Hand-over note after the customer visit

The customer is a facilities company. It runs reception desks, supply rooms and showrooms in other firms' buildings. It wants a wheeled humanoid service robot with two arms and hands, to fetch, hand over and put away things made for people. It will own the machines, and its own technicians repair them on site. Plan for 100 a year.

What they need:
- Each hand carries 3 kg and feels what it touches.
- The hands work from 650 to 1,600 mm above the floor, 100 mm ahead of the base. They also reach 300 mm in over a 900 mm counter.
- It looks over 1,400 mm shelves, stands no taller than 1,850 mm, and passes an 800 mm clear doorway with its hands down.
- Mass 60 kg, because two people lift it into a van.
- It drives at 1.5 m/s and moves sideways along a shelf without turning. Floors are hard, but one wheel may stand 8 mm higher than the others.
- One charge lasts an 8 hour shift at 48 V and a mean of 175 W. Their chargers give 54.6 V and 10 A.
- The public stands beside it, so ISO 13482 applies. An emergency stop with both loaded arms held out must not tip it. Moving joints should leave no gap that catches fingers. Staff must be able to free a trapped person even with a flat battery.
- Battery, hands and computers are changed on site with hand tools, with the robot standing.
- Dry indoor air, 10 to 35 °C.

Our shop and its suppliers cover what is usual in this trade: machining, sheet metal, welding, casting, forging, extrusion, moulding in plastic and rubber, forming, printing in several materials, gear cutting, heat treatment, coating and circuit boards.

# The design

**Reach decides the body**

I put the shoulders 1,257 mm high and 197 mm off centre. Upper arm 274, forearm 321 and 115 to the grip give 710 mm. The base's nose is at x = 350, the shoulder at -44.

- Grip at 650 mm high, 100 ahead: √(494² + 607²) = 783 mm. Too far, so the shoulders must come down.
- 300 mm over the counter: √(694² + 357²) = 780 mm. Too far, so the torso must lean.

| Choice | Option | Result |
|---|---|---|
| Body | Lift, 210 mm stroke | Holds height without torque, but can't lean; at the counter the arm is straight (709 of 710 mm) |
| | **Folding column: ankle, knee, hip** | Leaning 20° brings the counter to 670 mm |
| Base | Two fixed drive wheels | Can't move sideways |
| | Four roller wheels | Can, but small rollers run over every floor joint |
| | **Two steered drive wheels, two castors** | Moves any way on full tyres |
| Large joints | Flanged reducers, 107, 93 and 79 mm across | Thicker than the whole drives below |
| | **Slim-cased reducers** | Drives 100, 76 and 64 mm across |

A fourth column axis swings the chest 30° each way.

**Torque at full reach**

Link masses are estimates. Leaning over the counter with 2 × 3 kg, the knee carries 9.81 × (6 × 0.76 + 15.8 × 0.45 + 18.5 × 0.14) = 140 N m.

| Axis | Needs, N m | Rated / peak |
|---|---|---|
| Knee | 140 | 120 / 229 |
| Ankle | 128 | 120 / 229 |
| Hip | 90 | 120 / 229 |
| Shoulder: 3 kg at 0.71 m, arm 7.9 kg at 0.30 m | 44 | 52 / 107 |
| Elbow, arm twist: 3 kg at 0.44 m, forearm 3.5 kg at 0.27 m | 22 | 31 / 70 |
| Wrist: 3 kg and the hand | 4.3 | 8 / 11 |
| Each drive wheel: 77 kg at 1.3 m/s² | 4 | 8 / 20 |

Knee and ankle exceed their rating, so the controller times such poses; how long they may last has to be worked out from the heat in motor and reducer. Deep crouches may take the knee to 200 N m, still to be tested. Brakes act before the reducer: 2 N m × 160 = 320 N m holds the column.

**One drive, three sizes**

Fourteen joints share one layout: reducer, frameless motor, pin brake, two encoders and servo drive round a hollow shaft. Its bore is 15 mm in the column and 8 mm in the arms, for cables of 6 and 4 mm. Where a drive lies across its link, a milled cup holds it, and the next link grips both the output and a support bearing behind the cup; only the chest's swing does without that bearing.

The shank's bearing plate can turn at both its ends. A flanged tube, 66 mm outside and 62 inside, therefore ties it to the drive plate. An estimated twist of 115 N m stresses the tube to 9 MPa.

**Wrist and hand**

Both wrist axes cross at one point, and two 46 mm long actuators can't share it. The flex actuator sits 87 mm up the forearm and drives through a toothed belt.

Worm servos hold a grip without current. With 3 kg hooked evenly over the ends of the four second phalanges, each finger takes 7.4 N × 0.075 m = 0.56 of the knuckle's 1.2 N m, and 7.4 × 0.024 = 0.18 of the middle joint's 0.4. Wrapped round a thing, the four press it against the palm with 4 × 1.2 / 0.075 = 64 N; a friction of 0.5 on both sides then holds 64 N against the load's 29. At its last joint the thumb presses with only 0.4 / 0.046 = 8.7 N, so a pinch holds about 0.9 kg at a friction of 0.5. Each hand has twelve tactile pads.

**Standing on uneven floors**

Castors hang in sprung arms with 220 N of preload against about 185 N of load, so the robot stands stiff on a flat floor. An arm gives way by 47 × sin 12° = 9.8 mm. It starts once a high spot has raised that castor's load to 220 N and ends at 260 N, while each drive wheel keeps over 80 N.

**Pieces for 100 robots a year**

| Pieces | Material | Process and what it asks |
|---|---|---|
| Cups, column links, spine, hand frames | 6061 | Milled; inside corners take the cutter's radius |
| Shoulder and elbow yokes | 7075 | Milled |
| Drive housings, shields, shank tube, arm tube | 6061 | Turned, then drilled |
| Rotor shafts | C45 | Turned and ground |
| Deck; floor plate and brackets | 6061; 5052 | Laser-cut; brackets bent |
| Hood, skirt | ABS | Vacuum-formed, one 2.5 mm wall, trimmed |
| Chest panel, back cover | ABS | Injection-moulded, one draw direction, drafted posts |
| Shank lids | ABS | Milled from plate |
| Most other covers | PA12 | Powder-printed; no draft needed |
| Flanks | EPDM | Pressed |
| Finger links | 420 stainless | Laser-cut, hardened |

Bought: motors, reducers, brakes, bearings, wheel units, castors, small actuators, finger servos, sensors, computers and battery.

**Stopping, and letting go**

Two laser scanners, a bumper strip and a stop button feed a safety controller. The base slows at 1.3 m/s²; from 1.8 m/s that takes 1.8² / 2.6 = 1.25 m. A separate 10 Wh buffer lifts the joint brakes and opens the fingers through a hold-to-run button at the tail.

**Cables, assembly, service**

Cables run from drive to drive, up the column to a board in the chest and from there down each arm; their contacts go into the plugs after threading. Drives are built and tested on the bench. Then come the base, column, chest, arms and head, with the chest covers before the head shell.

For the battery, two plates round the column's foot come off, the hood slides up the column, a side door comes off, four screws come out from below, and the pack slides out. Each of the hood's eight leads has 250 mm to spare, looped under a rubber tie, so that the hood can rise 200 mm. The lead of the side door's sensor has as much, so that the door can be laid beside its 166 mm opening. The model draws all nine without this length. The chest opens once the rubber flanks are peeled from its covers; the head stays on. A hand is held by four M5 screws, but its cable's contacts must leave their plug housing before the cable comes out of the palm.

**Check**

| Target | Verdict |
|---|---|
| 3 kg a hand, with touch | Met on paper hooked or wrapped; missed in a pinch, about 0.9 kg and less if the thing is smooth, so the controller weighs it just off its shelf and hooks or wraps anything over half of that; touch met by the twelve pads |
| 650 to 1,600 mm | Reach met: 662 mm of the 710 used at the bottom with the column folded, 601 at the top; full load at the bottom only for timed spells |
| Over the counter | Reach met; full load only for timed spells, base standing still |
| Looks over 1,400 mm | Met: cameras at 1,566 and 1,595 |
| Height 1,850 mm | Met: 1,639, or 1,684 with the column straight |
| 800 mm doorway | Met: 2 × (197 + 847 sin 9° + 24) = 707 |
| 60 kg | Missed: about 71 kg; fourteen large drives and an 8.7 kg battery weigh on it, and the changes asked for here add about 4 kg: 1.2 in two scanners and, by estimate, 2.5 in the boots and the wider base. It needs a third lifter or a tail lift: does the buyer accept that? |
| 1.5 m/s, sideways | Driving met: 1.8 m/s forward, sideways held to 0.3; guarding to the sides missed, as no scanner field lies there: each side must get a scanner too, and the left one must unscrew, as it stands in the battery's way out |
| 8 mm unevenness | Met: 9.8 |
| 8 h at 175 W | Met: to last when worn to 80%, and feed two side scanners of 4 W, the pack needs 183 × 8 / 0.8 / 48 = 38.1, and has 40 Ah; one of 30 Ah, 110 mm narrower and 2.2 kg lighter, has 1,440 Wh against 183 × 8 = 1,464 and falls short even when fresh; a shift at 10 °C has to be tested |
| Charging | Met: 40 Ah at 10 A, about 4 h |
| Stop without tipping | To be tested: estimated to tip at 1.7 m/s², stops at 1.3 |
| Finger gaps | Met at the waist, under rubber; missed where ankle, hip, knee, elbow and wrist fold, and where the slot in the upper arm's cover closes on the shoulder cup's neck; these need rubber boots too, pleated to spare the knee's drive and laid round the outside, as the thigh clears its side plates by only 1.5 mm. Their pull on the drives and their room at full fold have to be worked out; those at ankle and wrist must open lengthwise, for battery and hand changes |
| Release with a flat battery | To be tested |
| Service on site | Computers met; battery to be tested, with the hood's leads drawn out as it slides up; hand exchange to be tested |
| ISO 13482, 10 to 35 °C | To be tested; dry air allows a fan through the back cover |

A sideways push of about 100 N at the shoulder tips the robot, too little where the public stands beside it. Its wheels and castors must move 50 mm outward on each side, which adds about a quarter and makes the base 711 mm wide; hood, skirt, deck and braces have to be drawn anew round them, and whether people lean harder has to be tested. The side scanners wait for that width: they are 80 mm deep, and only about 70 lie between pack and skirt. The model below has none of this yet; the wider track, the boots and the side scanners must be in it before it is released. The controller also bars poses where links meet: the upper arm against the torso from 10° inward, the wrist strap against the belt in one corner of its range, and the shank against the hip shells from about 139° of knee bend.

design.py (build123d, millimetres) builds the pieces and their assembly, and ends with product, the parts list, where each made piece names the folder of its shop programs. Its other words: bodies: what moves as one, the first standing still; joins: how the copies of a body hold; joints: a tree, each at 0 in the pose drawn; stops: copies that meet at the end of a range; loops: pins that close a linkage; couples: gears, screws, belts and cables; rolls: how it runs on the floor; springs: their two ends; cables: drawn only; order: each copy with the way it comes from, and how far; show: about six seconds of the product at work; along: threaded on before the wire is fixed; slings: cloth or cord fast to two bodies; yearly: how many are made in a year; spec: the ratings, loads, sizes and flows of such a product; drives: what moves each axis; tools: tool points with their payload. Part 1 of 6:

FILE: design.py
"""Wheeled humanoid service robot: steered base, folding column, two arms of seven axes, tactile hands."""

import math
from collections import defaultdict
from contextlib import contextmanager
from functools import cache
from itertools import accumulate
from types import SimpleNamespace as Sizes

from build123d import *
from build123d import SkipClean


X, Y, Z, ORIGIN = Vector(1, 0, 0), Vector(0, 1, 0), Vector(0, 0, 1), Vector(0, 0, 0)
ADD, CUT, KEEP = Mode.ADD, Mode.SUBTRACT, Mode.INTERSECT
UP = (Align.CENTER, Align.CENTER, Align.MIN)
SIDES = {"Right": -1, "Left": 1}

# ---------------------------------------------------------------- skeleton: x forward, y to the robot's left
ANKLE = Vector(-84, 0, 370)
SHANK, THIGH = 330, 240
SHANK_LEAN, THIGH_LEAN = -5, 35
KNEE = ANKLE + Z.rotate(Axis.Y, SHANK_LEAN) * SHANK
HIP = KNEE + Z.rotate(Axis.Y, THIGH_LEAN) * THIGH
SWING_Z, SWING_FACE = 1016, -17  # the waist's sideways axis and its output face
SHOULDER = Vector(-44, 197, 1257)
NECK = Vector(-64, 0, 1360)
UPPER_ARM, FOREARM, ELBOW_AHEAD = 274, 321, 10
UPPER_SEAM, UPPER_LINE, FORE_SEAM = 173, 143, 170
ARM_POSE = {"Right": Sizes(pitch=13, roll=9, twist=15, elbow=27, turn=-15, tilt=9),
            "Left": Sizes(pitch=22, roll=9, twist=15, elbow=37, turn=-15, tilt=8)}

# ---------------------------------------------------------------- fits and fasteners
WALL, SEAM = 2.5, 0.5  # covers
SLIP, CASE_PLAY, BOND, PRESS, LEAD = 0.04, 0.1, 0.06, 0.01, 0.5  # play of a pilot, of a drive in its cup and of a bonded seat; grip of a bearing; lead-in chamfer
PITCH = {2: 0.4, 2.5: 0.45, 3: 0.5, 4: 0.7, 5: 0.8, 6: 1, 8: 1.25, 12: 1.75}
CLEAR = {2: 2.4, 2.5: 2.9, 3: 3.4, 4: 4.5, 5: 5.5, 6: 6.6, 8: 9}
HEAD = {2: 3.8, 2.5: 4.5, 3: 5.5, 4: 7, 5: 8.5, 6: 10, 8: 13}  # ISO 4762; a head is as high as its thread is wide
SINK = {2: 4.3, 2.5: 5.2, 3: 6.2, 4: 7.6, 5: 9.2, 6: 11, 8: 14}
TAPPING_PILOT, POST = 2.3, 9  # for a 2.9 screw in nylon; a cover's screw post
WASHER = {3: (3.2, 7, 0.5), 4: (4.3, 9, 0.8), 12: (13, 24, 2.5)}  # ISO 7089
BUSH_WALL = 0.8
BEARING = {6700: (10, 15, 4), 6703: (17, 23, 4), 6801: (12, 21, 5), 6802: (15, 24, 5), 6803: (17, 26, 5), 6805: (25, 37, 7)}
XT30, XT60 = Sizes(wide=10.2, long=20, high=5.2), Sizes(wide=16, long=26, high=8.2)  # mated pairs of angled plugs, for 30 and 60 A


def pair(v):
    return -v, v


# ---------------------------------------------------------------- joint cartridges
def cartridge(**sizes):
    """A joint's drive: the output face at z = 0, then reducer, motor, brake, encoders and servo drive toward -z."""
    g = Sizes(**sizes)
    g.shaft, g.race, g.race_wide = BEARING[g.bearing]
    g.tube, g.guide_race, g.guide_wide = BEARING[g.guide]
    g.gear = g.flange + g.flex_cup
    g.shield_z = -g.gear - 1.5
    g.front_z = 0.5 - g.gear - g.race_wide
    g.stack_z = min(g.shield_z - 2.5 - g.turns, g.front_z - 0.5) - g.stack
    g.wall_z = g.stack_z - g.turns - 0.5
    g.brake_z = g.wall_z - g.race_wide - 1
    g.star_z = g.brake_z - 0.5 - g.star_thick
    g.ring_z = g.star_z - 2.1
    g.board_z = g.ring_z - 2.3
    g.plug_z = g.board_z - g.plug.high / 2
    g.wave = g.out - 2.4
    g.span = g.length + g.web + 1
    g.half = g.span / 2
    g.case_dowel, g.out_dowel = 2 * g.case_m + 2, 2 * g.out_m + 4
    g.sockets = pair(g.plug_r)[::-1]  # by the notch, and across from it
    return g


# The reducers are high-torque cup sets of the catalogue (85, 70 and 60 across; cups of 34, 29 and 26.5) behind an output flange in a crossed roller bearing.
# The gear maker builds them into slim cases, since the column and the arms are thinner than its flanged units (107, 93 and 79 across)
WAIST = cartridge(name="Waist", size=25, ratio=160, d=100, length=100, flange=11, flex_cup=34, out=74, out_pcd=58, out_m=6, pilot=36, case_pcd=90, case_m=5, case_screw=35, proud=1,
                  stator=80, gap=50, stack=20, turns=2.5, bearing=6805, guide=6703, way=18, tracks=(19, 21, 26), star=56, star_thick=3, solenoid=16, web=14, cheek=10, support=6805,
                  cable=6, aside=1.3, plug=XT60, plug_r=27.5, lead=4.5, rated=120, peak=229, watts=600, amps=30, holding=2)
SHOULDER_DRIVE = cartridge(name="Shoulder", size=20, ratio=100, d=76, length=79, flange=8, flex_cup=29, out=52, out_pcd=40, out_m=5, pilot=24, case_pcd=68, case_m=4, case_screw=25, proud=5,
                           stator=60, gap=38, stack=14, turns=2.5, bearing=6803, guide=6700, way=10, tracks=(13, 14, 17), star=42, star_thick=2.2, solenoid=12, web=7, cheek=8, support=6802,
                           cable=4, aside=1.5, plug=XT30, plug_r=21, lead=3.4, rated=52, peak=107, watts=250, amps=14, holding=0.6)
ARM = cartridge(name="Arm", size=17, ratio=100, d=64, length=75, flange=8, flex_cup=26.5, out=42, out_pcd=32, out_m=4, pilot=20, case_pcd=57, case_m=3, case_screw=25, proud=1,
                stator=50, gap=32, stack=12, turns=2.5, bearing=6803, guide=6700, way=10, tracks=(13, 14, 17), star=37, star_thick=2.2, solenoid=12, web=6, cheek=7, support=6802,
                cable=4, aside=1.9, plug=XT30, plug_r=15.6, lead=3.4, rated=31, peak=70, watts=160, amps=9, holding=0.4)
SHAFT_FLAT, NOTCH_DEEP, PLUG_ACCESS, PLUG_ROOM = 0.3, 11, 14, 2.5
BRAKE_TURN, STAR_TEETH, SHORT_LEAD = 120, 12, 0.3
CASE_PILOT = Sizes(long=3, wall=1.5, gap=14)
TUBE_STOCK = 1  # a guide tube is this much thicker than its journals
MINI = Sizes(d=44, length=46, out=28, out_pcd=18, case_pcd=37, pilot=11, bore=7)  # the wrist's and neck's actuator

# ---------------------------------------------------------------- skins
# Rows of a skin: height, back, front, half width, fullness (2 an ellipse, 4 nearly square).
TORSO_ROWS = [(814, 8, 52, 72, 4), (820, -8, 66, 84, 4), (832, -24, 80, 94, 4), (850, -38, 94, 100, 4.5), (872, -45, 102, 103, 4.5), (896, -47, 105, 104, 4.5),
              (922, -46, 103, 101, 4), (950, -43, 101, 95, 3.4), (980, -43, 102, 89, 3.2), (1010, -45, 102, 87, 3.2), (1040, -47, 101, 88, 3), (1070, -53, 99, 92, 2.8),
              (1104, -66, 96, 103, 2.6), (1139, -88, 93, 118, 2.5), (1172, -120, 90, 135, 2.4), (1204, -160, 89, 148, 2.4), (1228, -168, 88, 153, 2.4),
              (1252, -173, 86, 156, 2.4), (1275, -174, 76, 156, 2.4), (1296, -172, 62, 153, 2.4), (1316, -167, 46, 146, 2.4), (1336, -158, 31, 126, 2.4), (1358, -144, 12, 92, 2.5)]
BREASTPLATE = [(940, 0, 30), (960, 7, 32), (984, 12, 34), (1070, 6, 42), (1172, 6, 50), (1248, 7, 54), (1275, 0, 54)]  # height, rise, half width of the flat
HEAD_ROWS = [(1384, -104, -23, 41, 2), (1399, -103, -25, 40, 2), (1416, -103, -21, 41, 2), (1427, -104, -15, 43, 2), (1435, -105, 0, 45, 2.1), (1440, -105, 26, 47, 2.2),
             (1442, -106, 58, 49, 2.4), (1446, -106, 69, 52, 2.5), (1458, -108, 75, 59, 2.5), (1479, -115, 83, 68, 2.5), (1499, -122, 89, 74, 2.5), (1520, -131, 93, 80, 2.5),
             (1541, -141, 95, 85, 2.5), (1558, -151, 96, 88, 2.5), (1572, -157, 96, 86, 2.5), (1586, -142, 96, 81, 2.5), (1598, -126, 96, 74, 2.5), (1610, -108, 93, 63, 2.5),
             (1621, -89, 77, 53, 2.4), (1629, -71, 57, 43, 2.3), (1636, -44, 28, 26, 2.2), (1639, -22, 6, 11, 2)]
# The arm's skins, from the shoulder, from the elbow and from the wrist.
BULB_ROWS = [(-UPPER_SEAM, -39, 39, 39, 2), (-120, -41, 41, 40, 2), (-82, -42, 42, 40, 2), (-66, -46, 46, 40, 2.4), (-54, -55.5, 55.5, 42, 3), (-40, -59, 59, 46, 3.4),
             (-22, -62, 62, 51, 3.5), (0, -62, 62, 53, 3.5), (25, -61, 61, 47, 3.5), (40, -54, 54, 35, 3.3), (48, -42, 42, 23, 3), (52, -24, 24, 10, 2.5)]
BICEPS_ROWS = [(-UPPER_ARM, -32, 24, 28, 3), (-250, -34, 32, 31, 3), (-228, -35, 34, 32, 3), (-203, -37, 36, 36, 2.3), (-UPPER_SEAM - 1, -39, 39, 39, 2)]
FOREARM_ROWS = [(-FORE_SEAM, -52, 32, 41, 2), (-130, -50, 30, 40, 2), (-95, -48, 27, 38, 2), (-74, -46, 25, 38, 2.2), (-60, -45, 23, 43, 2.8), (-46, -45, 21, 51, 4),
                (-30, -45, 20, 52, 4), (-10, -45, 18, 46, 3)]
CUFF_ROWS = [(52.5, -41.5, 41.5, 41.5, 2), (90, -43.5, 43.5, 43, 2), (120, -43.5, 43.5, 43, 2), (FOREARM - FORE_SEAM - 1, -42, 42, 41, 2)]
ELBOW_CAP = Sizes(r=37.5, flat=34.5, inner=33, taper=41, outer=51.5)
NECK_BALL, BALL_SKIRT = 52, 22  # the neck turns and nods in a ball at its root; how far the ball reaches into the collar
THIGH_BARREL, THIGH_WIDE, THIGH_WAIST = 61, 63.5, 46
PLATE_R, COLUMN_HALF = 72, 100

# Rings of the base's shells: back, front, half width (or its table along x), corner radius, heights along x
SKIRT_SEAM = [(-347, 162), (-209, 158), (-118, 139), (-69, 134), (344, 134)]
RIDGE = [(-290, 309), (-263, 317), (-203, 352), (-150, 380), (-85, 391), (-15, 385), (88, 358), (191, 317), (248, 284), (285, 256)]
WELL_Z, PAN_Z = 288, 68
CREASE, FLOW_STEPS = 7, 36  # how far a crease is eased; the rings over the ridge
HOOD_RINGS = [(-347, 344, 300, 115, SKIRT_SEAM),
              (-329, 343, 298, 112, [(-329, 272), (-271, 247), (-200, 226), (-57, 190), (55, 160), (103, 153), (343, 153)]),
              (-309, 342.5, 297, 122, [(-309, 281), (-200, 238), (-57, 202), (55, 169), (103, 161), (343, 161)]),
              (-306, 342, 296, 122, [(-306, 299), (-161, 250), (-57, 214), (55, 178), (103, 169), (342, 169)]),
              (-300, 323, 280, 112, [(-300, 304), (-228, 285), (-161, 302), (-75, 303), (5, 284), (128, 248), (251, 220), (323, 210)]),
              (-293, 298, 252, 95, [(-293, 307), (-250, 303), (-205, 316), (-161, 344), (-118, 366), (-75, 373), (5, 359), (128, 314), (251, 261), (298, 243)]),
              (-285, 285, 220, 72, RIDGE),
              (-277, 272, 182, 48, RIDGE),
              (-268, 258, 140, 38, [(-268, 308), (-245, 313), (-203, 338), (-150, 363), (-85, 373), (-15, 368), (88, 343), (191, 306), (235, 284), (258, 271)]),
              (-252, 235, 107, 31, [(-252, 299), (-200, 296), (150, 296), (200, 290), (235, 279)]),
              (-232, 170, 94, 22, [(-232, WELL_Z), (170, WELL_Z)])]
RIM_LAP = 8  # the skirt reaches this far up inside the hood, whose leaning wall seats on it
SKIRT_RINGS = [(-342.6, 340.6, 296.2, 111.5, [(x, z + RIM_LAP) for x, z in SKIRT_SEAM]),
               (-341, 339.5, 295, 111, [(-344, 140), (-209, 135), (-130, 116), (-69, 102), (140, 102), (170, 112), (343, 112)]),
               (-337, 336.5, [(-220, 291), (-150, 287), (-70, 274), (110, 274), (180, 287), (230, 291)], 107, [(-337, 54), (-190, 54), (-130, 61), (-75, 73), (115, 73), (160, 61), (200, 54), (338, 54)]),
               (-331, 331, [(-220, 286), (-150, 282), (-70, 268), (110, 268), (180, 282), (230, 286)], 103, [(-331, 49), (-190, 49), (-130, 56), (-75, PAN_Z), (115, PAN_Z), (160, 56), (200, 49), (332, 49)]),
               (-283, 284, 244, 61, [(-283, PAN_Z), (284, PAN_Z)]),
               (-266, 267, 227, 44, [(-290, PAN_Z), (291, PAN_Z)])]


# ================================================================ features
def at(axis, u, v, w):
    """The point (u, v) of the plane across an axis, w along it."""
    return Vector({"x": (w, u, v), "y": (u, w, v), "z": (u, v, w)}[axis])


def outline(corners):
    """A flat face through corners (u, v), or (u, v, radius) where the corner is round."""
    ends = []
    for k, corner in enumerate(corners):
        before, here, after = (Vector(*c[:2]) for c in (corners[k - 1], corner, corners[(k + 1) % len(corners)]))
        if len(corner) == 2:
            ends.append([here])
            continue
        a, b = (before - here).normalized(), (after - here).normalized()
        half = math.radians(a.get_angle(b)) / 2
        reach = corner[2] / math.tan(half)
        ends.append([here + a * reach, here + (a + b).normalized() * corner[2] * (1 / math.sin(half) - 1), here + b * reach])
    edges = []
    for one, other in zip(ends, ends[1:] + ends[:1]):
        if len(one) == 3:
            edges.append(Edge.make_three_point_arc(*one))
        if (one[-1] - other[0]).length > 1e-6:
            edges.append(Edge.make_line(one[-1], other[0]))
    return Face(Wire(edges))


def oblong(u0, u1, v0, v1, r=0):
    return outline([(u, v, r) if r else (u, v) for u, v in ((u0, v0), (u1, v0), (u1, v1), (u0, v1))])


def square(side, u=0):
    return oblong(u - side / 2, u + side / 2, *pair(side / 2))


def disc(d, u=0, v=0):
    return Face(Wire.make_circle(d / 2, Plane((u, v, 0))))


def hull(*circles):
    """The face inside a band drawn round circles (u, v, radius), listed counter-clockwise."""
    outward = []
    for (u0, v0, r0), (u1, v1, r1) in zip(circles, circles[1:] + circles[:1]):
        outward.append(math.atan2(v1 - v0, u1 - u0) - math.acos((r0 - r1) / math.hypot(u1 - u0, v1 - v0)))
    rim = lambda c, a: Vector(c[0] + c[2] * math.cos(a), c[1] + c[2] * math.sin(a))
    edges = []
    for k, c in enumerate(circles):
        a, b = outward[k - 1], outward[k]
        edges.append(Edge.make_three_point_arc(rim(c, a), rim(c, a + (b - a) % math.tau / 2), rim(c, b)))
        edges.append(Edge.make_line(rim(c, b), rim(circles[(k + 1) % len(circles)], b)))
    return Face(Wire(edges))


def curved(*runs, grow=0):
    """A flat face bounded by smooth runs of points, counter-clockwise, joined by straights; grow moves its edge outward."""
    flat = [Vector(*p) for run in runs for p in run]
    moved = iter(p + ((p - flat[k - 1]).normalized() + (flat[(k + 1) % len(flat)] - p).normalized()).normalized().cross(Z) * grow for k, p in enumerate(flat))
    runs = [[next(moved) for _ in run] for run in runs]
    edges = []
    for run, other in zip(runs, runs[1:] + runs[:1]):
        if len(run) > 1:
            edges.append(Edge.make_spline(run) if len(run) > 2 else Edge.make_line(*run))
        edges.append(Edge.make_line(run[-1], other[0]))
    return Face(Wire(edges))


def bent_twice(line, thick, bend):
    """The section of a strip that runs forward and turns down by two bends of 45 degrees; line is its outer face."""
    (start, knee, shin, end), mitre = line, thick * math.tan(math.pi / 8)
    return outline([start, (*knee, bend + thick), (*shin, bend + thick), end, (end[0] - thick, end[1]), (shin[0] - thick, shin[1] - mitre, bend), (knee[0] - mitre, knee[1] - thick, bend),
                    (start[0], start[1] - thick)])


def slab(face, axis, start, end, mode=ADD):
    """Extrudes a sketch along x (drawn in y, z), y (drawn in x, z) or z (drawn in x, y)."""
    plane = {"x": Plane.YZ, "y": Plane.XZ, "z": Plane.XY}[axis]
    return extrude(face.moved(Location(at(axis, 0, 0, start)) * plane.location), amount=abs(end - start), dir=at(axis, 0, 0, end - start).normalized(), mode=mode)


def block(x0, x1, y0, y1, z0, z1, mode=ADD):
    return slab(oblong(x0, x1, y0, y1), "z", z0, z1, mode)


def turned(profile, place=Location(), mode=ADD):
    """Revolves a half section of (radius, z) corners about the z axis of a place."""
    return revolve(outline(profile).moved(place * Plane.XZ.location), Axis(place), mode=mode)


def sleeve(bore, d, z0, z1):
    return [(bore / 2, z0), (d / 2, z0), (d / 2, z1), (bore / 2, z1)]


def facing(point, way):
    return Plane(Vector(point), z_dir=Vector(way)).location


def rods(points, way, d, length, mode=ADD):
    with Locations(*[facing(p, way) for p in points]):
        Cylinder(d / 2, length, align=UP, mode=mode)


def holes(points, way, d, depth):
    rods(points, way, d, depth, CUT)


def tapped(points, way, m, depth):
    """Blind threads, drilled three pitches deeper."""
    holes(points, way, m - PITCH[m], depth + 3 * PITCH[m])
    holes(points, way, m, depth)


def sunk(points, way, m, grip, above):
    """Holes for cap screws whose heads sit at the points: grip is what they clamp, above is the counterbore."""
    holes(points, way, CLEAR[m], grip)
    holes(points, -way, SINK[m], above)


def reamed(points, way, d, depth):
    """Blind holes for dowels, drilled a little deeper."""
    holes(points, way, d - 0.2, depth + 1.5)
    holes(points, way, d, depth)


def seat(point, way, d, depth):
    """A bore with a lead-in at its mouth."""
    turned([(0, 0), (d / 2 + LEAD, 0), (d / 2, LEAD), (d / 2, depth), (0, depth)], facing(point, way), CUT)


def spigot(point, way, d, length):
    """A pilot with a lead-in at its tip."""
    turned([(0, 0), (d / 2, 0), (d / 2, length - LEAD), (d / 2 - LEAD, length), (0, length)], facing(point, way))


def circle(pcd, count, w=0, first=30, axis="z", u=0, v=0):
    """The points of a bolt circle."""
    turns = [math.radians(first + k * 360 / count) for k in range(count)]
    return [at(axis, u + pcd / 2 * math.cos(a), v + pcd / 2 * math.sin(a), w) for a in turns]


def grid(axis, us, vs, w):
    return [at(axis, u, v, w) for u in us for v in vs]


def shifted(points, by):
    return [Vector(p) + by for p in points]


def placed(place, points):
    return [(place * Pos(p)).position for p in points]


def mirrored(shape, plane=Plane.XZ):
    with BuildPart() as part, SkipClean():
        mirror(shape, about=plane)
    return part.part


# ================================================================ skins
def smooth(table, s):
    """The row at s on curves that pass through a table's rows and never overshoot them."""
    if s <= table[0][0] or s >= table[-1][0]:
        return table[0 if s <= table[0][0] else -1][1:]
    k = max(i for i, row in enumerate(table) if row[0] <= s)
    rate = lambda i: [(v - u) / (table[i + 1][0] - table[i][0]) for u, v in zip(table[i][1:], table[i + 1][1:])]
    slope = lambda i: rate(0) if i == 0 else rate(i - 1) if i == len(table) - 1 else [2 * p * q / (p + q) if p * q > 0 else 0 for p, q in zip(rate(i - 1), rate(i))]
    h = table[k + 1][0] - table[k][0]
    t = (s - table[k][0]) / h
    return [(1 + 2 * t) * (1 - t) ** 2 * a + t * (1 - t) ** 2 * h * p + t * t * (3 - 2 * t) * b + t * t * (t - 1) * h * q
            for a, b, p, q in zip(table[k][1:], table[k + 1][1:], slope(k), slope(k + 1))]


def net(rows, count, around):
    """Rings of points at even steps through a skin's rows, each from the front round by the left."""
    run = [0]
    for a, b in zip(rows, rows[1:]):
        run.append(run[-1] + math.hypot(b[0] - a[0], max(abs(v - u) for u, v in zip(a[1:4], b[1:4]))))
    table, rings = [(s, *row) for s, row in zip(run, rows)], []
    for k in range(count):
        z, back, front, half, n = smooth(table, run[-1] * k / (count - 1))
        turns = [(math.cos(a), math.sin(a)) for a in (math.tau * j / around for j in range(around))]
        units = [(c / (full := (abs(c) ** n + abs(s) ** n) ** (1 / n)), s / full) for c, s in turns]
        rings.append([Vector((back + front) / 2 + (front - back) / 2 * c, half * s, z) for c, s in units])
    return rings


def inset(rings, wall):
    """The same net, a wall further in. Rings run counter-clockwise and upward; a negative wall serves those that run downward."""
    out = []
    for k, ring in enumerate(rings):
        out.append([])
        for j, p in enumerate(ring):
            along = (ring[(j + 1) % len(ring)] - p).normalized() + (p - ring[j - 1]).normalized()
            steps = [rings[i + 1][j] - rings[i][j] for i in (k - 1, k) if 0 <= i < len(rings) - 1]
            normals = [along.cross(step).normalized() for step in steps]
            mean = (normals[0] + normals[-1]).normalized()
            out[-1].append(p - mean * wall / mean.dot(normals[0]))
    return out


def hoop(ring):
    return Wire([Edge.make_spline(ring, periodic=True, parameters=list(range(len(ring) + 1)))])


def level(ring, z):
    return [Vector(p.X, p.Y, z) for p in ring]


def lofted(rings, wall=0, low="open", high="open"):
    """The solid inside a net, or with a wall the room inside that. The room runs past an open end and stops short of a shut one."""
    if wall:
        z0, z1 = rings[0][0].Z, rings[-1][0].Z
        rings = inset(rings, wall)
        z0, z1 = (z0 - 1 if low == "open" else z0 + wall), (z1 + 1 if high == "open" else z1 - wall)
        between = [r for k, r in enumerate(rings) if all(z0 + 0.5 < p.Z < z1 - 0.5 and (p - q).length > 0.6 for p, q in zip(r, rings[k - 1]))]
        rings = [level(rings[0], z0), *between, level(rings[-1], z1)]
    return Solid.make_loft([hoop(ring) for ring in rings], ruled=bool(wall))


@cache
def torso_net():
    rings = net(TORSO_ROWS, 46, 56)
    for ring in rings:
        rise, flat = smooth(BREASTPLATE, ring[0].Z)
        front = ring[0].X
        for j, p in enumerate(ring):
            if p.X > 20 and rise:
                share = smooth([(flat - 1, 1), (flat, 1), (flat + 28, 0), (flat + 29, 0)], abs(p.Y))[0] * min(rise / 5, 1)
                ring[j] = p + X * share * (front + rise - p.Y ** 2 / 900 - p.X)
    return rings


@cache
def skin(name, wall=0):
    """A limb's outer body, or the room that its cover leaves."""
    if name == "torso":
        return lofted(torso_net(), wall, low="shut")
    rows, count, around, high = {"head": (HEAD_ROWS, 52, 36, "shut"), "bulb": (BULB_ROWS, 32, 32, "shut"), "biceps": (BICEPS_ROWS, 20, 24, "open"),
                                 "forearm": (FOREARM_ROWS, 32, 32, "shut"), "cuff": (CUFF_ROWS, 4, 16, "open")}[name]
    return lofted(net(rows, count, around), wall, high=high)


def plan_ring(back, front, half, r, heights):
    """Points round the base, from the nose by the left: a rounded oblong whose height, and width too, may change along it."""
    wide = lambda x: smooth(half, x)[0] if isinstance(half, list) else half
    nose, tail = wide(front - r) - r, wide(back + r) - r
    corner = [(math.cos(k * math.pi / 8), math.sin(k * math.pi / 8)) for k in range(4)]
    flank = [front - r + (back - front + 2 * r) * k / 12 for k in range(12)]
    left = [*((front, nose * k / 3) for k in range(3)), *((front - r + r * c, nose + r * s) for c, s in corner), *((x, wide(x)) for x in flank),
            *((back + r - r * s, tail + r * c) for c, s in corner), *((back, tail * k / 3) for k in (3, 2, 1, 0))]
    return [Vector(x, y, smooth(heights, x)[0]) for x, y in left + [(x, -y) for x, y in left[-2:0:-1]]]


def base_net(table, creases, eased):
    """The rings of a base shell, close together where it flows, and those at which its faces meet. An eased crease is rounded."""
    keys, rings, breaks = [plan_ring(*row) for row in table], [], [0]
    toward = lambda k, other: [p + (q - p) / (2.2 + (q - p).length / CREASE) for p, q in zip(keys[k], keys[other])] if k in eased else keys[k]
    for a, b in zip((0, *creases), (*creases, len(keys) - 1)):
        span = [toward(a, a + 1), *keys[a + 1:b], toward(b, b - 1)]
        if len(span) > 3:
            run = [0, *accumulate(sum((q - p).length for p, q in zip(*two)) for two in zip(span, span[1:]))]
            columns = [[(s, *p) for s, p in zip(run, column)] for column in zip(*span)]
            span = [[Vector(*smooth(column, run[-1] * i / FLOW_STEPS)) for column in columns] for i in range(FLOW_STEPS + 1)]
        rings += span[:-1]
        breaks.append(len(rings))
        if b in eased:
            rings += [span[-1], [(p + q * 2 + r) / 4 for p, q, r in zip(span[-1], keys[b], toward(b, b + 1))]]
            breaks.append(len(rings))
    return rings + [keys[-1]], breaks


def bands(rings, breaks):
    """The faces of a base shell's one side: a loft from crease to crease, and the flat that closes it."""
    spans = [rings[a:b + 1] if b > a + 1 else [rings[a], [(p + q) / 2 for p, q in zip(rings[a], rings[b])], rings[b]] for a, b in zip(breaks, breaks[1:])]
    return [Shell.make_loft([hoop(ring) for ring in span]).face() for span in spans] + [Face(hoop(rings[-1]))]


FORMED = {"hood": (HOOD_RINGS, (1, 2, 3, 5), (1,), WALL), "skirt": (SKIRT_RINGS, (1, 2, 3, 4), (1, 2, 3), -WALL)}


@cache
def formed_nets(name):
    *shape, wall = FORMED[name]
    outer, breaks = base_net(*shape)
    inner = inset(outer, wall)
    inner[0] = [Vector(p.X, p.Y, q.Z) for p, q in zip(inner[0], outer[0])]
    inner[-1] = level(inner[-1], outer[-1][0].Z - wall)
    return outer, inner, breaks


@cache
def formed(name):
    """A vacuum-formed shell of one thickness, trimmed at its rim."""
    outer, inner, breaks = formed_nets(name)
    rim = Shell.make_loft([hoop(outer[0]), hoop(inner[0])], ruled=True).face()
    return Solid(Shell([*bands(outer, breaks), *bands(inner, breaks), rim])).fix()


def inside_corners(face):
    probes = [Vector(0.3, 0).rotate(Axis.Z, 3 + 10 * k) for k in range(36)]
    return [v for v in face.vertices() if sum(face.is_inside(Vector(v) + p) for p in probes) > 19]


def blended(r, *faces):
    """Sketches joined, with the radius that a cutter leaves in their inside corners."""
    face = Sketch() + [f if f.normal_at().Z > 0 else -f for f in faces]
    return face.face().fillet_2d(r, inside_corners(face.face()))


def bar(points, way, d, length):
    """Loose round bars, for the posts that stand in a cover's room."""
    return [Solid.make_cylinder(d / 2, length, Plane(Vector(p), z_dir=Vector(way))) for p in points]


def post_holes(points, way, m, reach):
    """A cap screw's hole down a cover's post, which leaves a floor of 3."""
    sunk(shifted(points, way * 3), -way, m, 4, reach)


# ================================================================ standard parts
def key_socket(z, m):
    slab(outline([tuple(Vector(0.48 * m, 0).rotate(Axis.Z, 60 * k))[:2] for k in range(6)]), "z", z, z - 0.5 * m, CUT)


def make_screw(m, length):
    """ISO 4762."""
    with BuildPart() as part:
        rods([ORIGIN], Z, HEAD[m], m)
        rods([ORIGIN], -Z, m, length)
        key_socket(m, m)
    return part.part


def make_flat_screw(m, length):
    """ISO 10642."""
    with BuildPart() as part:
        turned([(0, 0), (1.12 * m, 0), (m / 2, -0.62 * m), (m / 2, -length), (0, -length)])
        key_socket(0, 0.7 * m)
    return part.part


def make_tapping_screw(length):
    with BuildPart() as part:
        turned([(0, 2.4), (1.8, 2.4), (2.75, 1.4), (2.75, 0), (1.45, 0), (1.45, 2.3 - length), (0.3, -length), (0, -length)])
    return part.part


def make_pin(d, length):
    with BuildPart() as part:
        rods([ORIGIN], Z, d, length)
    return part.part


def make_ring(bore, d, z0, z1):
    with BuildPart() as part:
        turned(sleeve(bore, d, z0, z1))
    return part.part


def make_inner_ring(number):
    bore, d, wide = BEARING[number]
    return make_ring(bore, bore + 0.32 * (d - bore), 0, wide)


def make_outer_ring(number):
    bore, d, wide = BEARING[number]
    return make_ring(bore + 0.32 * (d - bore) + 0.2, d, 0, wide)


def make_nut(flats, m, length, collar=0):
    """With a collar, it has a nylon insert."""
    with BuildPart() as part:
        with BuildSketch():
            RegularPolygon(flats / 2, 6, major_radius=False)
        extrude(amount=length)
        rods([ORIGIN], Z, 0.9 * flats, length + collar)
        holes([ORIGIN], Z, m, length + collar)
    return part.part


def make_key(side, length):
    """DIN 6885 B."""
    with BuildPart() as part:
        slab(square(side), "z", 0, length)
        chamfer(part.edges().filter_by(Axis.Z), 0.25)
    return part.part


def make_cable_bush(d, length):
    """It lines a hole from z = 0 down; its ribs are drawn as squeezed."""
    with BuildPart() as part:
        turned([(d / 2 - BUSH_WALL, 1), (d / 2 - BUSH_WALL, -length), (d / 2, -length), (d / 2, 0), (d / 2 + 0.9, 0), (d / 2 + 0.9, 1)])
    return part.part


def make_cable_clip(d, rise):
    """It is stuck on at z = 0, and grips a cable that runs along x."""
    with BuildPart() as part:
        slab(oblong(*pair(9), *pair(9), 2), "z", 0, 1.5)
        slab(hull((0, rise, d / 2 + 1.5), (0, d / 2 + 1.5, d / 2 + 1)), "x", *pair(4))
        holes([(-4, 0, rise)], X, d, 8)
        block(*pair(4), *pair(d / 3), rise, rise + d, CUT)
    return part.part


def make_standoff(flats, m, length):
    """Hexagonal, with a stud at one end and a tapped hole at the other."""
    with BuildPart() as part:
        with BuildSketch():
            RegularPolygon(flats / 2, 6, major_radius=False)
        extrude(amount=length)
        rods([ORIGIN], -Z, m, 2 * m)
        holes([Z * length], -Z, m, 3 * m)
    return part.part


def make_unit(long, wide, high, fins=0, on_lid=False):
    """A bought box of electrics: two screw ears, a row of sockets on its +y side or on its lid, and fins if it has them."""
    with BuildPart() as part:
        slab(oblong(*pair(long / 2), *pair(wide / 2), 3), "z", 0, high)
        slab(oblong(*pair(long / 2 + 10), -6, 6, 2), "z", 0, 3)
        holes(unit_ears(long), Z, CLEAR[3], 3)
        block(*pair(long / 3), *((-2.5, 2.5, high, high + 3) if on_lid else (wide / 2, wide / 2 + 3, high / 4 - 2, high / 4 + 5)))
        for k in range(fins):
            x = long * ((k + 1) / (fins + 1) - 0.5)
            block(x - 2, x + 2, *pair(wide / 2), 0.7 * high, high, CUT)
    return part.part


def unit_ears(long, z=0):
    return grid("z", pair(long / 2 + 5.5), [0], z)


# ================================================================ joint cartridges
def case_holes(g, z):
    return circle(g.case_pcd, 6, z, 0)


def mount_holes(g, z):
    return circle(g.case_pcd, 6, z)


def output_holes(g, z):
    return circle(g.out_pcd, 6, z)


def case_dowel(g, z):
    """Across from the cable's notch. It is pressed into the housing, and stands out by its diameter."""
    return circle(g.case_pcd, 1, z, 180)


DOWEL_TURN, DOWEL_PLAY = 120, 0.05  # the next link is reamed over size, so that pilot and dowel both go in


def output_dowel(g, z):
    """It lies half in the output and half in the next link."""
    return circle(g.out_pcd, 1, z, DOWEL_TURN)


def board_holes(g, z):
    return [p for turn in (60, 220, 300) for p in circle(g.star + 6, 1, z, turn)]


def brake_holes(g, z):
    """In the solenoid's two ears."""
    return [p for turn in pair(27) for p in circle(g.star + 6, 1, z, BRAKE_TURN + turn)]


def brake_notch(g, start, play=0):
    """The solenoid's plan, from a radius out through the housing's wall."""
    return oblong(start, g.d / 2 - 1 + 4 * play, *pair(g.solenoid / 2 + play)).rotate(Axis.Z, BRAKE_TURN)


def lead_way(g, z):
    """Where the motor's lead passes from the winding to the servo drive."""
    return circle(g.star + 6, 1, z, 180)


def case_seat(g):
    return g.shield_z - 2 * g.case_m + g.case_screw


def housing_profile(g):
    out, room, race, lip = (g.d - CASE_PLAY) / 2, g.stator / 2, g.race / 2, g.race / 2 - 1.5
    return [(room + SHORT_LEAD, g.shield_z), (room, g.shield_z - SHORT_LEAD), (room, g.stack_z), (room - 1.5, g.stack_z), (room - 1.5, g.wall_z), (race + LEAD, g.wall_z), (race, g.wall_z - LEAD),
            (race, g.brake_z + 1), (lip, g.brake_z + 1), (lip, g.brake_z), (room, g.brake_z), (room, LEAD - g.length), (room + LEAD, -g.length), (out - LEAD, -g.length),
            (out, LEAD - g.length), (out, g.shield_z)]


def make_housing(g):
    with BuildPart() as part:
        turned(housing_profile(g))
        tapped(case_holes(g, g.shield_z), -Z, g.case_m, 2 * g.case_m + 2)
        tapped(mount_holes(g, -g.length), Z, g.case_m, 2 * g.case_m + 2.5)
        reamed(case_dowel(g, -g.length), Z, g.case_m, g.case_dowel - g.case_m)
        holes(board_holes(g, g.brake_z), Z, 2.5, g.wall_z - g.brake_z)
        holes(brake_holes(g, g.brake_z), Z, 2, g.wall_z - g.brake_z)
        slab(brake_notch(g, g.stator / 2 - 3, 0.5), "z", -g.length, g.brake_z, CUT)
        holes(lead_way(g, g.brake_z), Z, g.lead, g.wall_z - g.brake_z)
        block(g.stator / 2 - 2, g.d, *pair(g.cable / 2 + 2), -g.length, NOTCH_DEEP - g.length, CUT)  # the cable's way in
    return part.part


def shield_profile(g):
    """The bearing's boss reaches in under the winding's end turns."""
    out, pilot, race, lip, step, lead = g.d / 2 - 0.2, (g.stator - SLIP) / 2, g.race / 2, g.race / 2 - 1.5, g.shield_z - 2, SHORT_LEAD
    return [(lip, 1.5 - g.gear), (lip, 0.5 - g.gear), (race, 0.5 - g.gear), (race, g.front_z + LEAD), (race + LEAD, g.front_z), (race + 2.5, g.front_z), (race + 2.5, step), (pilot - lead, step),
            (pilot, step + lead), (pilot, g.shield_z), (out, g.shield_z), (out, -g.gear), (pilot, -g.gear), (pilot, 1.5 - lead - g.gear), (pilot - lead, 1.5 - g.gear)]


def make_end_shield(g):
    with BuildPart() as part:
        turned(shield_profile(g))
        holes(case_holes(g, -g.gear), -Z, CLEAR[g.case_m], 3)
    return part.part


def shaft_profile(g):
    bore, journal, collar, front, rear = g.tube / 2 + 1, g.shaft / 2, g.shaft / 2 + 1.4, 10 - g.gear, g.star_z
    guide, floor = (g.guide_race + BOND) / 2, rear + g.guide_wide + 0.5
    return [(bore, front), (bore, floor), (guide, floor), (guide, rear + SHORT_LEAD), (guide + SHORT_LEAD, rear), (journal - SHORT_LEAD, rear), (journal, rear + SHORT_LEAD), (journal, g.wall_z),
            (collar, g.wall_z), (collar, g.front_z - 0.1), (journal, g.front_z - 0.1), (journal, front - LEAD), (journal - LEAD, front)]


def make_rotor_shaft(g):
    with BuildPart() as part:
        turned(shaft_profile(g))
        for z0, z1 in ((2 - g.gear, 0), (-g.length, g.brake_z)):  # flats for wave generator and brake hub
            block(g.shaft / 2 - SHAFT_FLAT, g.shaft, *pair(g.shaft), z0, z1, CUT)
    return part.part


def tube_profile(g):
    bore, journal, body, front, shoulder = g.tube / 2 - 1, g.tube / 2, (g.tube + TUBE_STOCK) / 2, -g.flange - 4, g.star_z + g.guide_wide
    return [(bore, g.ring_z), (journal - SHORT_LEAD, g.ring_z), (journal, g.ring_z + SHORT_LEAD), (journal, shoulder), (body, shoulder), (body, front), (journal, front),
            (journal, -4 - SHORT_LEAD), (journal - SHORT_LEAD, -4), (bore, -4)]


def make_cable_tube(g):
    """Guards the cable from the rotor, and brings the output's angle back to the encoder. It is bonded in the output, and a ball bearing in the rotor carries its other end."""
    with BuildPart() as part:
        turned(tube_profile(g))
    return part.part


def flat_bore(g):
    return disc(g.shaft + BOND) & oblong(-g.shaft, g.shaft / 2 - SHAFT_FLAT + BOND / 2, *pair(g.shaft))


def make_circular_spline(g):
    """The reducer's fixed part, with the outer ring of its crossed roller bearing and the lip seal."""
    with BuildPart() as part:
        turned([(g.out / 2 + 0.2, -g.proud), (g.out / 2 + 0.2, 2 - g.gear), (g.stator / 2, 2 - g.gear), (g.stator / 2, -g.gear), (g.d / 2 - 0.2, -g.gear), (g.d / 2 - 0.2, -g.proud)])
        holes(case_holes(g, 0), -Z, CLEAR[g.case_m], g.gear)
        holes(case_holes(g, case_seat(g)), Z, HEAD[g.case_m] + 0.2, g.gear)
    return part.part


def make_flexspline(g):
    """The cup, screwed to the output flange, with the inner ring of the crossed roller bearing."""
    floor = -g.flange - 3
    with BuildPart() as part:
        turned([(g.pilot / 2, 0), (g.pilot / 2, -2.5), (g.tube / 2 - 1, -2.5), (g.tube / 2 - 1, -4), ((g.tube + BOND) / 2, -4), ((g.tube + BOND) / 2, floor), (g.wave / 2 + 0.2, floor),
                (g.wave / 2 + 0.2, 2.5 - g.gear), (g.out / 2, 2.5 - g.gear), (g.out / 2, 0)])
        holes(output_holes(g, 0), -Z, g.out_m, g.flange)
        holes(output_dowel(g, 0), -Z, g.out_m, g.out_dowel / 2)
    return part.part


def make_wave_generator(g):
    with BuildPart() as part:
        slab(disc(g.wave) - flat_bore(g), "z", 2.5 - g.gear, 10 - g.gear)
    return part.part


def make_stator(g):
    top, bore, out, coil = g.stack_z + g.stack, g.gap / 2 + 0.4, (g.stator - BOND) / 2, g.stator / 2 - 3
    with BuildPart() as part:
        turned(sleeve(2 * bore, 2 * out, g.stack_z, top))
        turned(sleeve(2 * bore + 2, 2 * coil, g.stack_z - g.turns, top + g.turns))  # end turns of the winding
    return part.part


def make_magnet_ring(g):
    return make_ring(g.shaft + 2.8 + BOND, g.gap, g.stack_z, g.stack_z + g.stack)


def make_brake(g):
    """A pin brake's solenoid, in a notch of the housing. Without current its spring drops the pin between the star's teeth; it is drawn released."""
    inside, (one, other), (pin,) = g.star / 2 + 0.7, brake_holes(g, 0), circle(g.star + 3, 1, g.star_z + g.star_thick / 2, BRAKE_TURN)
    with BuildPart() as part:
        slab(brake_notch(g, inside) & disc(g.d - 1), "z", g.brake_z - g.solenoid, g.brake_z)
        slab(hull(*((p.X, p.Y, 2.3) for p in (one, *circle(g.star + 8, 1, 0, BRAKE_TURN), other))) - disc(2 * inside + 0.4), "z", g.brake_z - 2, g.brake_z)
        holes(brake_holes(g, g.brake_z), -Z, CLEAR[2], 2)
        rods([pin], Vector(-pin.X, -pin.Y), 2, 1.3)
    return part.part


def make_brake_hub(g):
    """The star slips between friction washers on its hub at the brake's holding torque; the hub's collar centres the rotor's encoder ring."""
    with BuildPart() as part:
        slab(disc(g.star) - flat_bore(g), "z", g.star_z, g.star_z + g.star_thick)
        holes(circle(g.star, STAR_TEETH, g.star_z, 0), Z, 5, g.star_thick)
        turned(sleeve(2 * g.tracks[0] + 0.8, 2 * g.tracks[1], g.star_z - 1.5, g.star_z))
    return part.part


def make_rotor_encoder(g):
    """It lies round the output's ring; both tracks lie over the servo drive's read heads."""
    return make_ring(2 * g.tracks[1] + BOND, 2 * g.tracks[2], g.ring_z, g.star_z)


def make_output_encoder(g):
    return make_ring(g.tube + BOND, 2 * g.tracks[0], g.ring_z, g.ring_z + 1.8)


def make_servo_drive(g):
    """A round board on three spacers: the encoders' read heads above; below, the bridge and two pairs of keyed plugs, for power and for the bundle's thin cores, drawn mated."""
    rim, p = g.stator / 2 - 1, g.plug
    with BuildPart() as part:
        turned(sleeve(4.6 * g.cable, 2 * rim, g.board_z, g.board_z + 1.6))
        slab(brake_notch(g, g.star / 2 + 0.2, 0.5), "z", g.board_z, g.board_z + 1.6, CUT)
        rods(board_holes(g, g.board_z), Z, 4.5, g.brake_z - g.board_z)
        holes(board_holes(g, g.board_z), Z, CLEAR[2.5], 9)
        with Locations((0, 0, g.board_z - p.high)):
            with GridLocations(2 * g.plug_r, 1, 2, 1):
                Box(p.wide, p.long, p.high, align=UP)
        with Locations((0, 0, g.board_z - 4.3)), GridLocations(1, 4.6 * g.cable + 7, 1, 2):
            Box(14, 5, 4.3, align=UP)
        with Locations((0, 0, g.board_z - 1)), PolarLocations(rim - 3.5, 3, 242, 54):
            Box(4, 5, 1, align=UP)
    return part.part


def make_waist_housing():
    return make_housing(WAIST)


def make_waist_end_shield():
    return make_end_shield(WAIST)


def make_waist_rotor_shaft():
    return make_rotor_shaft(WAIST)


def make_waist_guide_tube():
    return make_cable_tube(WAIST)


def make_shoulder_housing():
    return make_housing(SHOULDER_DRIVE)


def make_shoulder_end_shield():
    return make_end_shield(SHOULDER_DRIVE)


def make_shoulder_rotor_shaft():
    return make_rotor_shaft(SHOULDER_DRIVE)


def make_shoulder_guide_tube():
    return make_cable_tube(SHOULDER_DRIVE)


def make_arm_housing():
    return make_housing(ARM)


def make_arm_end_shield():
    return make_end_shield(ARM)


def make_arm_rotor_shaft():
    return make_rotor_shaft(ARM)


def make_arm_guide_tube():
    return make_cable_tube(ARM)


def mini_case_holes(w, axis="z", u=0, v=0):
    return circle(MINI.case_pcd, 4, w, 45, axis, u, v)


def mini_output_holes(w, axis="z", u=0, v=0):
    return circle(MINI.out_pcd, 4, w, 45, axis, u, v)


def make_small_actuator():
    with BuildPart() as part:
        turned([(MINI.out / 2 + 0.2, -1), (MINI.out / 2 + 0.2, -12.2), (MINI.bore / 2, -12.2), (MINI.bore / 2, -MINI.length), ((MINI.d - CASE_PLAY) / 2, -MINI.length), ((MINI.d - CASE_PLAY) / 2, -1)])
        holes(mini_case_holes(-1), -Z, 3, 8)
        holes(mini_case_holes(-MINI.length), Z, 3, 8)
    return part.part


def make_small_actuator_output():
    with BuildPart() as part:
        turned([(MINI.pilot / 2, 0), (MINI.pilot / 2, -2), (MINI.bore / 2, -2), (MINI.bore / 2, -12), (MINI.out / 2, -12), (MINI.out / 2, 0)])
        holes(mini_output_holes(0), -Z, 3, 8)
    return part.part


# ---------------------------------------------------------------- how links take a cartridge; the joint's middle is the origin, its axis is z
def cup_grip(g):
    return g.web - g.case_m

def cup(g, mouth, x=0, turn=0):
    """The bore that holds a cartridge, its screws and dowel, a hole over each socket, and the journal of the support bearing behind it."""
    floor, (journal, _, wide), place = g.half - g.length, BEARING[g.support], Pos(x, 0) * Rot(0, 0, turn)
    seat((x, 0, mouth), -Z, g.d, mouth - floor)
    holes([(x, 0, floor)], -Z, g.stator - 4, g.web / 2 if g is WAIST else PLUG_ROOM)  # room for the plugs and the leads' slack
    sunk(placed(place, mount_holes(g, floor - cup_grip(g))), Z, g.case_m, cup_grip(g), g.case_m)
    holes(placed(place, case_dowel(g, floor)), -Z, g.case_m, g.web)
    holes(placed(place, grid("z", g.sockets, [0], floor)), -Z, PLUG_ACCESS, g.web)
    rods([(x, 0, 1 - g.half)], -Z, journal + 2.8, 1)
    spigot((x, 0, -g.half), -Z, journal, wide)


def case_pilot(g, point, way, notch):
    """The ring that centres a cartridge which stands on its rear face, round a recess for the plugs. Its gaps pass the cable, at the notch, and the brake's solenoid."""
    p, place = CASE_PILOT, Plane(Vector(point), x_dir=notch, z_dir=way).location
    spigot(point, way, g.stator - CASE_PLAY, p.long)
    holes([Vector(point) + way * p.long], -way, g.stator - 2 * p.wall, p.long + PLUG_ROOM)
    with Locations(place), PolarLocations(g.stator / 2 - 1, 3):
        Box(6, p.gap, p.long, align=UP, mode=CUT)


def output_grip(g):
    return g.cheek - g.out_m


def dowel_slot(g, turn, u=0, v=0):
    """It points at the pilot, so that the dowel takes the torque and the pilot alone centres; for the waist's wide circle."""
    ends = (circle(g.out_pcd + by, 1, 0, turn, "z", u, v)[0] for by in pair(1))
    return hull(*((p.X, p.Y, g.out_m / 2) for p in ends))


def output_face(g, thick, slot, turn=0, x=0):
    """A cheek's pilot, screws and dowel for the output, and the slot in which the cable leaves the hollow shaft."""
    spigot((x, 0, g.half), -Z, g.pilot - SLIP, 2)
    sunk(shifted(output_holes(g, g.half + output_grip(g)), X * x), -Z, g.out_m, output_grip(g), thick)
    if g is WAIST:
        slab(dowel_slot(g, DOWEL_TURN, x), "z", g.half, g.half + thick, CUT)
    else:
        holes(shifted(output_dowel(g, g.half), X * x), Z, g.out_m + DOWEL_PLAY, thick)
    way = hull((0, 0, g.cable / 2 + 1.3), (slot, 0, g.cable / 2 + 1.3)).moved(Pos(x, 0) * Rot(0, 0, turn))
    slab(way, "z", g.half - 2, g.half + thick, CUT)
    holes([(x, 0, g.half - 2)], Z, g.way, thick + 2)


def support_seat(g, thick, x=0):
    """The outer ring floats in it while the link's screws are tightened, and its bond cures afterwards: nothing thrusts on the reducer's bearing."""
    _, race, wide = BEARING[g.support]
    seat((x, 0, -g.half), -Z, race + BOND, wide + 0.5)
    holes([(x, 0, -g.half)], -Z, race - 3, thick)


# ================================================================ base
DECK_Z, DECK_THICK, FLOOR_Z, FLOOR_THICK = 190, 8, PAN_Z + WALL, 4
WHEEL = Sizes(x=228, y=190, d=165, wide=48, rim=116, cells=36)
CASTOR = Sizes(x=-204, y=180, d=140, wide=44, trail=25, holes=56)
# A castor's wheel hangs in a swing arm that two springs hold on its stop with 220 N, more than its 185 N of load, so the robot stands stiff on a flat floor.
# On a twisted floor the high castor gives way by up to 10 mm at 260 N, and each drive wheel keeps over 80 N
CASTOR_ARM = Sizes(pivot=22, stop=2, thick=4, swing=12, crown=-28, seat=-95, spring=16, wire=1.8, y=32)
BULKHEAD_X, BULKHEAD_THICK, BULKHEAD_HALF = (-67, 107), 10, 180
BULKHEAD_SCREWS = (-170, -75, 75, 170)
BULKHEAD_HIGH = DECK_Z - DECK_THICK - FLOOR_Z - FLOOR_THICK
BULKHEAD_RAIL, BULKHEAD_WINDOWS = 10, ((-161, -84), (-66, 66), (84, 161))
FLOOR_WINDOWS = ((-46, 86, 9, 124), (-26, 66, 138, 178))
BATTERY = Sizes(x=20, long=156, wide=440, high=96)
BATTERY_SCREWS = grid("z", (BATTERY.x - 60, BATTERY.x + 60), pair(140), 0)
# A safety laser scanner hangs upside down in each end, and looks out under a notch in the skirt
SCANNER = Sizes(back=250, side=80, top=146, high=86, head=62, beam=80, screws=grid("x", pair(28), (110, 136), 0))
SCANNER_BRACKET = Sizes(start=220, screws=229, half=34, thick=3, bend=3)  # its foot holds the skirt
SCANNER_NOTCH = Sizes(top=SCANNER.beam + 9, windows=((SCANNER.back - 2, 375, *pair(SCANNER.side / 2 + 4), 9), (325, 375, *pair(165), 9)))
SKIRT_SCREWS, END_SCREWS = grid("z", (-66, 106), pair(185), 0), grid("z", pair(SCANNER_BRACKET.screws), pair(22), 0)
DECK_EDGE = [(282, 240, 44), (190, 240, 40), (148, 214, 20), (88, 214, 10), (70, 182, 20), (-50, 182, 20), (-70, 216, 10), (-165, 216, 30), (-176, 220, 10), (-244, 220, 10), (-244, 120, 20), (-240, 60, 20)]
DECK_WINDOWS = [(-136, -32, -56, 56), (-218, -170, -44, 44), (-140, -80, 74, 200), (-140, -80, -124, -74), (-140, -80, -200, -156), (-26, 66, 96, 166), (-48, 92, -130, -94), (20, 82, -52, 62),
                (164, 204, -22, 22), *((x0, x1, *sorted((s * y0, s * y1))) for s in pair(1) for x0, x1, y0, y1 in ((168, 266, 38, 130), (124, 156, 80, 136), (-228, -176, 78, 138)))]
NOSE_BRACKET = Sizes(back=262, knee=311, face=336, low=114, half=56, thick=3, bend=4, screws=grid("z", [273], (-45, 0, 45), 0))  # it backs the bumper
BATTERY_DOOR = Sizes(x=(BULKHEAD_X[0] + 4, BULKHEAD_X[1] - 4), y=255, r=10, lap=228, screws=grid("z", (-40, 80), [236], 0))  # in the skirt's left side
FOOT = Sizes(drop=92, flange=12, half=80, bolts=68, rows=(-42, 0, 42), dowel=21, ring=109, bush=14)
RISER_THICK, RISER_HIGH, RISER_SCREWS = 20, ANKLE.Z - FOOT.drop - DECK_Z, pair(36)
HOOD_POSTS = grid("z", (-214, 120), pair(64), 0)
# Under each ridge of the hood a brace is bonded with elastic adhesive, which stands on the deck and backs the button
BRACE = Sizes(y=203, legs=(-85, 100), leg=20, wall=2, ends=(-160, 170), web=3, deep=32, flange=(180, 226), reach=272, saddle=(88, 160))
STEER = Sizes(flange=96, pcd=86, body=74, high=52, pilot=60, out=50, out_pcd=36, bore=12, face=10)
FORK = Sizes(inner=27, thick=14, crown=10, axle=16, flats=12, stub=19)
# Electrics on the deck: places, turn, and the unit's length, width, height and fins.
DECK_UNITS = {"Wheel drive": ([(140, 0)], 90, (84, 36, 34, 7)), "Converter": ([(-112, 132)], 180, (100, 56, 30, 9)), "Contactor": ([(46, -150), (-24, -150)], 0, (44, 40, 52, 0)),
              "Safety controller": ([(20, 138)], 180, (100, 70, 24, 0)), "Release buffer": ([(-191, 0)], 90, (96, 34, 40, 0)),
              "Brake resistor": ([(-112, -140)], 0, (90, 34, 24, 8)), "Base inertial unit": ([(252, 0)], 90, (26, 24, 14, 0))}
POWER_BOARD = Sizes(x=50, y=20, long=96, wide=110, lift=6, fuse=(-25, -14))
POWER_BOARD_HOLES = grid("z", pair(POWER_BOARD.long / 2 - 5), pair(POWER_BOARD.wide / 2 - 5), 0)
POWER_PLUGS = {"battery": (2, -47), "contactor": (-22, -40), "column": (-25, 14), "wheel drive": (-8, -1), "converter": (28.5, 7), "power button": (29.5, -18), "safety": (-24, 43),
               "front light": (28, 20), "rear light": (28, 30), "right nose": (-8, 38), "left nose": (6, 38), "right side": (-8, 47), "left side": (6, 47), "inertial unit": (19, 42),
               "wheel bus": (5, -2), "shunt regulator": (-42, -8), "column stop": (-41, 30), "release buffer": (-41, 14)}
BATTERY_LEAD, BATTERY_HOLE = Vector(50, -75, 0), 24
BUTTON = Sizes(x=124, y=240, d=22, gasket=0.6, grip=4.2)
STRIP_TAPE = 0.3  # the adhesive tape under lights and bumper
NOSE_SENSOR = Sizes(y=170, z=246, d=20, face=303)
SIDE_SENSOR = Sizes(x=3, z=117, d=14, apart=17, deep=18, bezel=12)
LIGHT_LEADS = {-1: Vector(-308.3, 0, 287.5), 1: Vector(344, 80, 138)}  # behind the rear and the front light
BUMPER_LEAD = Vector(339.9, -80, 122)
CHARGE_SOCKET = Sizes(turn=25, z=120, d=20, long=25)
TAIL_BUTTONS = {"Reset button": 26, "Release button": 25}  # counted round the hood from its nose
RING_NUT = Sizes(wall=1.5, high=3)


def unit_places(name):
    places, turn, _ = DECK_UNITS[name]
    return [Pos(x, y, DECK_Z) * Rot(0, 0, turn) for x, y in places]


def steer_holes(side, z):
    return circle(STEER.pcd, 4, z, 45, "z", WHEEL.x, side * WHEEL.y)


def castor_holes(x, y, z):
    return shifted(grid("z", pair(CASTOR.holes / 2), pair(CASTOR.holes / 2), z), Vector(x, y))


def make_deck():
    top = Z * DECK_THICK
    with BuildPart() as part:
        slab(outline(DECK_EDGE + [(x, -y, r) for x, y, r in DECK_EDGE[::-1]]), "z", 0, DECK_THICK)
        for window in DECK_WINDOWS:
            slab(oblong(*window, 10), "z", 0, DECK_THICK, CUT)
        holes(grid("z", [WHEEL.x], pair(WHEEL.y), 0), Z, STEER.pilot + 0.5, DECK_THICK)
        holes([BATTERY_LEAD], Z, BATTERY_HOLE, DECK_THICK)
        holes(grid("z", BULKHEAD_X, BULKHEAD_SCREWS, 0) + HOOD_POSTS + [p for s in pair(1) for p in castor_holes(CASTOR.x, s * CASTOR.y, 0)], Z, CLEAR[6], DECK_THICK)
        holes(grid("z", (ANKLE.X - FOOT.bolts, ANKLE.X + FOOT.bolts), RISER_SCREWS, 0), Z, CLEAR[8], DECK_THICK)
        holes(steer_holes(-1, 0) + steer_holes(1, 0), Z, 5, DECK_THICK)
        holes(NOSE_BRACKET.screws, Z, 6, DECK_THICK)
        holes(END_SCREWS, Z, 4, DECK_THICK)
        ears = [p - Z * DECK_Z + top for name, (_, _, size) in DECK_UNITS.items() for place in unit_places(name) for p in placed(place, unit_ears(size[0]))]
        holes(ears + shifted(POWER_BOARD_HOLES, Vector(POWER_BOARD.x, POWER_BOARD.y) + top), -Z, 3, DECK_THICK)
    return part.part


def make_floor_plate():
    with BuildPart() as part:
        slab(oblong(BULKHEAD_X[0] - 7, BULKHEAD_X[1] + 7, *pair(193), 8), "z", 0, FLOOR_THICK)
        for side in pair(1):
            for x0, x1, y0, y1 in FLOOR_WINDOWS:
                slab(oblong(x0, x1, *sorted((side * y0, side * y1)), 10), "z", 0, FLOOR_THICK, CUT)
        holes(grid("z", BULKHEAD_X, BULKHEAD_SCREWS, 0) + BATTERY_SCREWS, Z, CLEAR[6], FLOOR_THICK)
        holes(SKIRT_SCREWS, Z, 4, FLOOR_THICK)
    return part.part


def make_bulkhead():
    with BuildPart() as part:
        slab(oblong(*pair(BULKHEAD_HALF), 0, BULKHEAD_HIGH), "x", *pair(BULKHEAD_THICK / 2))
        for y0, y1 in BULKHEAD_WINDOWS:
            slab(oblong(y0, y1, BULKHEAD_RAIL, BULKHEAD_HIGH - BULKHEAD_RAIL, 12), "x", *pair(BULKHEAD_THICK), CUT)
        tapped(grid("z", [0], BULKHEAD_SCREWS, 0), Z, 6, 14)
        tapped(grid("z", [0], BULKHEAD_SCREWS, BULKHEAD_HIGH), -Z, 6, 14)
    return part.part


def make_riser():
    with BuildPart() as part:
        slab(oblong(*pair(WAIST.half - 1), 0, RISER_HIGH), "x", *pair(RISER_THICK / 2))
        slab(oblong(-46, 46, 25, RISER_HIGH - 23, 10), "x", *pair(RISER_THICK), CUT)
        tapped(grid("z", [0], RISER_SCREWS, 0), Z, 8, 19.5)
        tapped(grid("z", [0], FOOT.rows, RISER_HIGH), -Z, 8, 18)
        reamed([(0, FOOT.dowel, RISER_HIGH)], -Z, 8, 12)
    return part.part


def hood_post_profile():
    return [(0, 0), (6, 0), (6, WELL_Z - WALL - DECK_Z), (0, WELL_Z - WALL - DECK_Z)]


def make_hood_post():
    with BuildPart() as part:
        turned(hood_post_profile())
        tapped([ORIGIN], Z, 6, 14)
        tapped([Z * (WELL_Z - WALL - DECK_Z)], -Z, 4, 12)
    return part.part


def scanner_line():
    """The corners of the scanner bracket's outer face, from under the deck, down, and back along the skirt's floor."""
    start, top = SCANNER_BRACKET.start, DECK_Z - DECK_THICK
    return [(start, top), (SCANNER.back, top), (SCANNER.back, FLOOR_Z), (start, FLOOR_Z)]


def make_scanner_bracket():
    b, (_, (x, top), (_, low), _) = SCANNER_BRACKET, scanner_line()
    with BuildPart() as part:
        slab(outline([(b.start, top), (x, top, b.bend + b.thick), (x, low, b.bend + b.thick), (b.start, low), (b.start, low + b.thick), (x - b.thick, low + b.thick, b.bend),
                      (x - b.thick, top - b.thick, b.bend), (b.start, top - b.thick)]), "y", *pair(b.half))
        holes(shifted(END_SCREWS[2:], Z * top), -Z, CLEAR[4], b.thick)
        holes(shifted(END_SCREWS[2:], Z * low), Z, 4, b.thick)
        holes(shifted(SCANNER.screws, X * x), -X, CLEAR[5], b.thick)
    return part.part


def make_scanner():
    s, middle = SCANNER, SCANNER.back + SCANNER.side / 2
    with BuildPart() as part:
        slab(outline([(s.back, -s.side / 2, 4), (s.back + s.side, -s.side / 2, 30), (s.back + s.side, s.side / 2, 30), (s.back, s.side / 2, 4)]), "z", s.beam + 16, s.top)
        turned([(0, s.top - s.high), (s.head / 2 - 5, s.top - s.high), (s.head / 2 + 5, s.beam + 16), (0, s.beam + 16)], Pos(middle, 0))
        holes(shifted(s.screws, X * s.back), X, 5, 8)
    return part.part


def nose_line():
    """The corners of the nose bracket's outer face, from under the deck forward and down."""
    b, top = NOSE_BRACKET, DECK_Z - DECK_THICK
    return [(b.back, top), (b.knee, top), (b.face, top - b.face + b.knee), (b.face, b.low)]


def make_nose_bracket():
    b = NOSE_BRACKET
    with BuildPart() as part:
        slab(bent_twice(nose_line(), b.thick, b.bend), "y", *pair(b.half))
        holes(shifted(b.screws, Z * (DECK_Z - DECK_THICK)), -Z, CLEAR[6], b.thick)
    return part.part


def make_battery():
    with BuildPart() as part:
        slab(oblong(*pair(BATTERY.long / 2), *pair(BATTERY.wide / 2), 10), "z", 0, BATTERY.high)
        rods([BATTERY_LEAD - X * BATTERY.x + Z * BATTERY.high], Z, 18, 10)
        holes(shifted(BATTERY_SCREWS, -X * BATTERY.x), Z, 6, 14)
    return part.part


def make_steering_actuator():
    with BuildPart() as part:
        turned([(STEER.out / 2 + 0.2, -6), (STEER.out / 2 + 0.2, 8.2), (STEER.bore / 2, 8.2), (STEER.bore / 2, STEER.high), (STEER.body / 2 - 3, STEER.high), (STEER.body / 2, STEER.high - 3),
                (STEER.body / 2, 6), (STEER.flange / 2, 6), (STEER.flange / 2, 0), (STEER.pilot / 2, 0), (STEER.pilot / 2, -6)])
        holes(circle(STEER.pcd, 4, 0, 45), Z, CLEAR[5], 6)
    return part.part
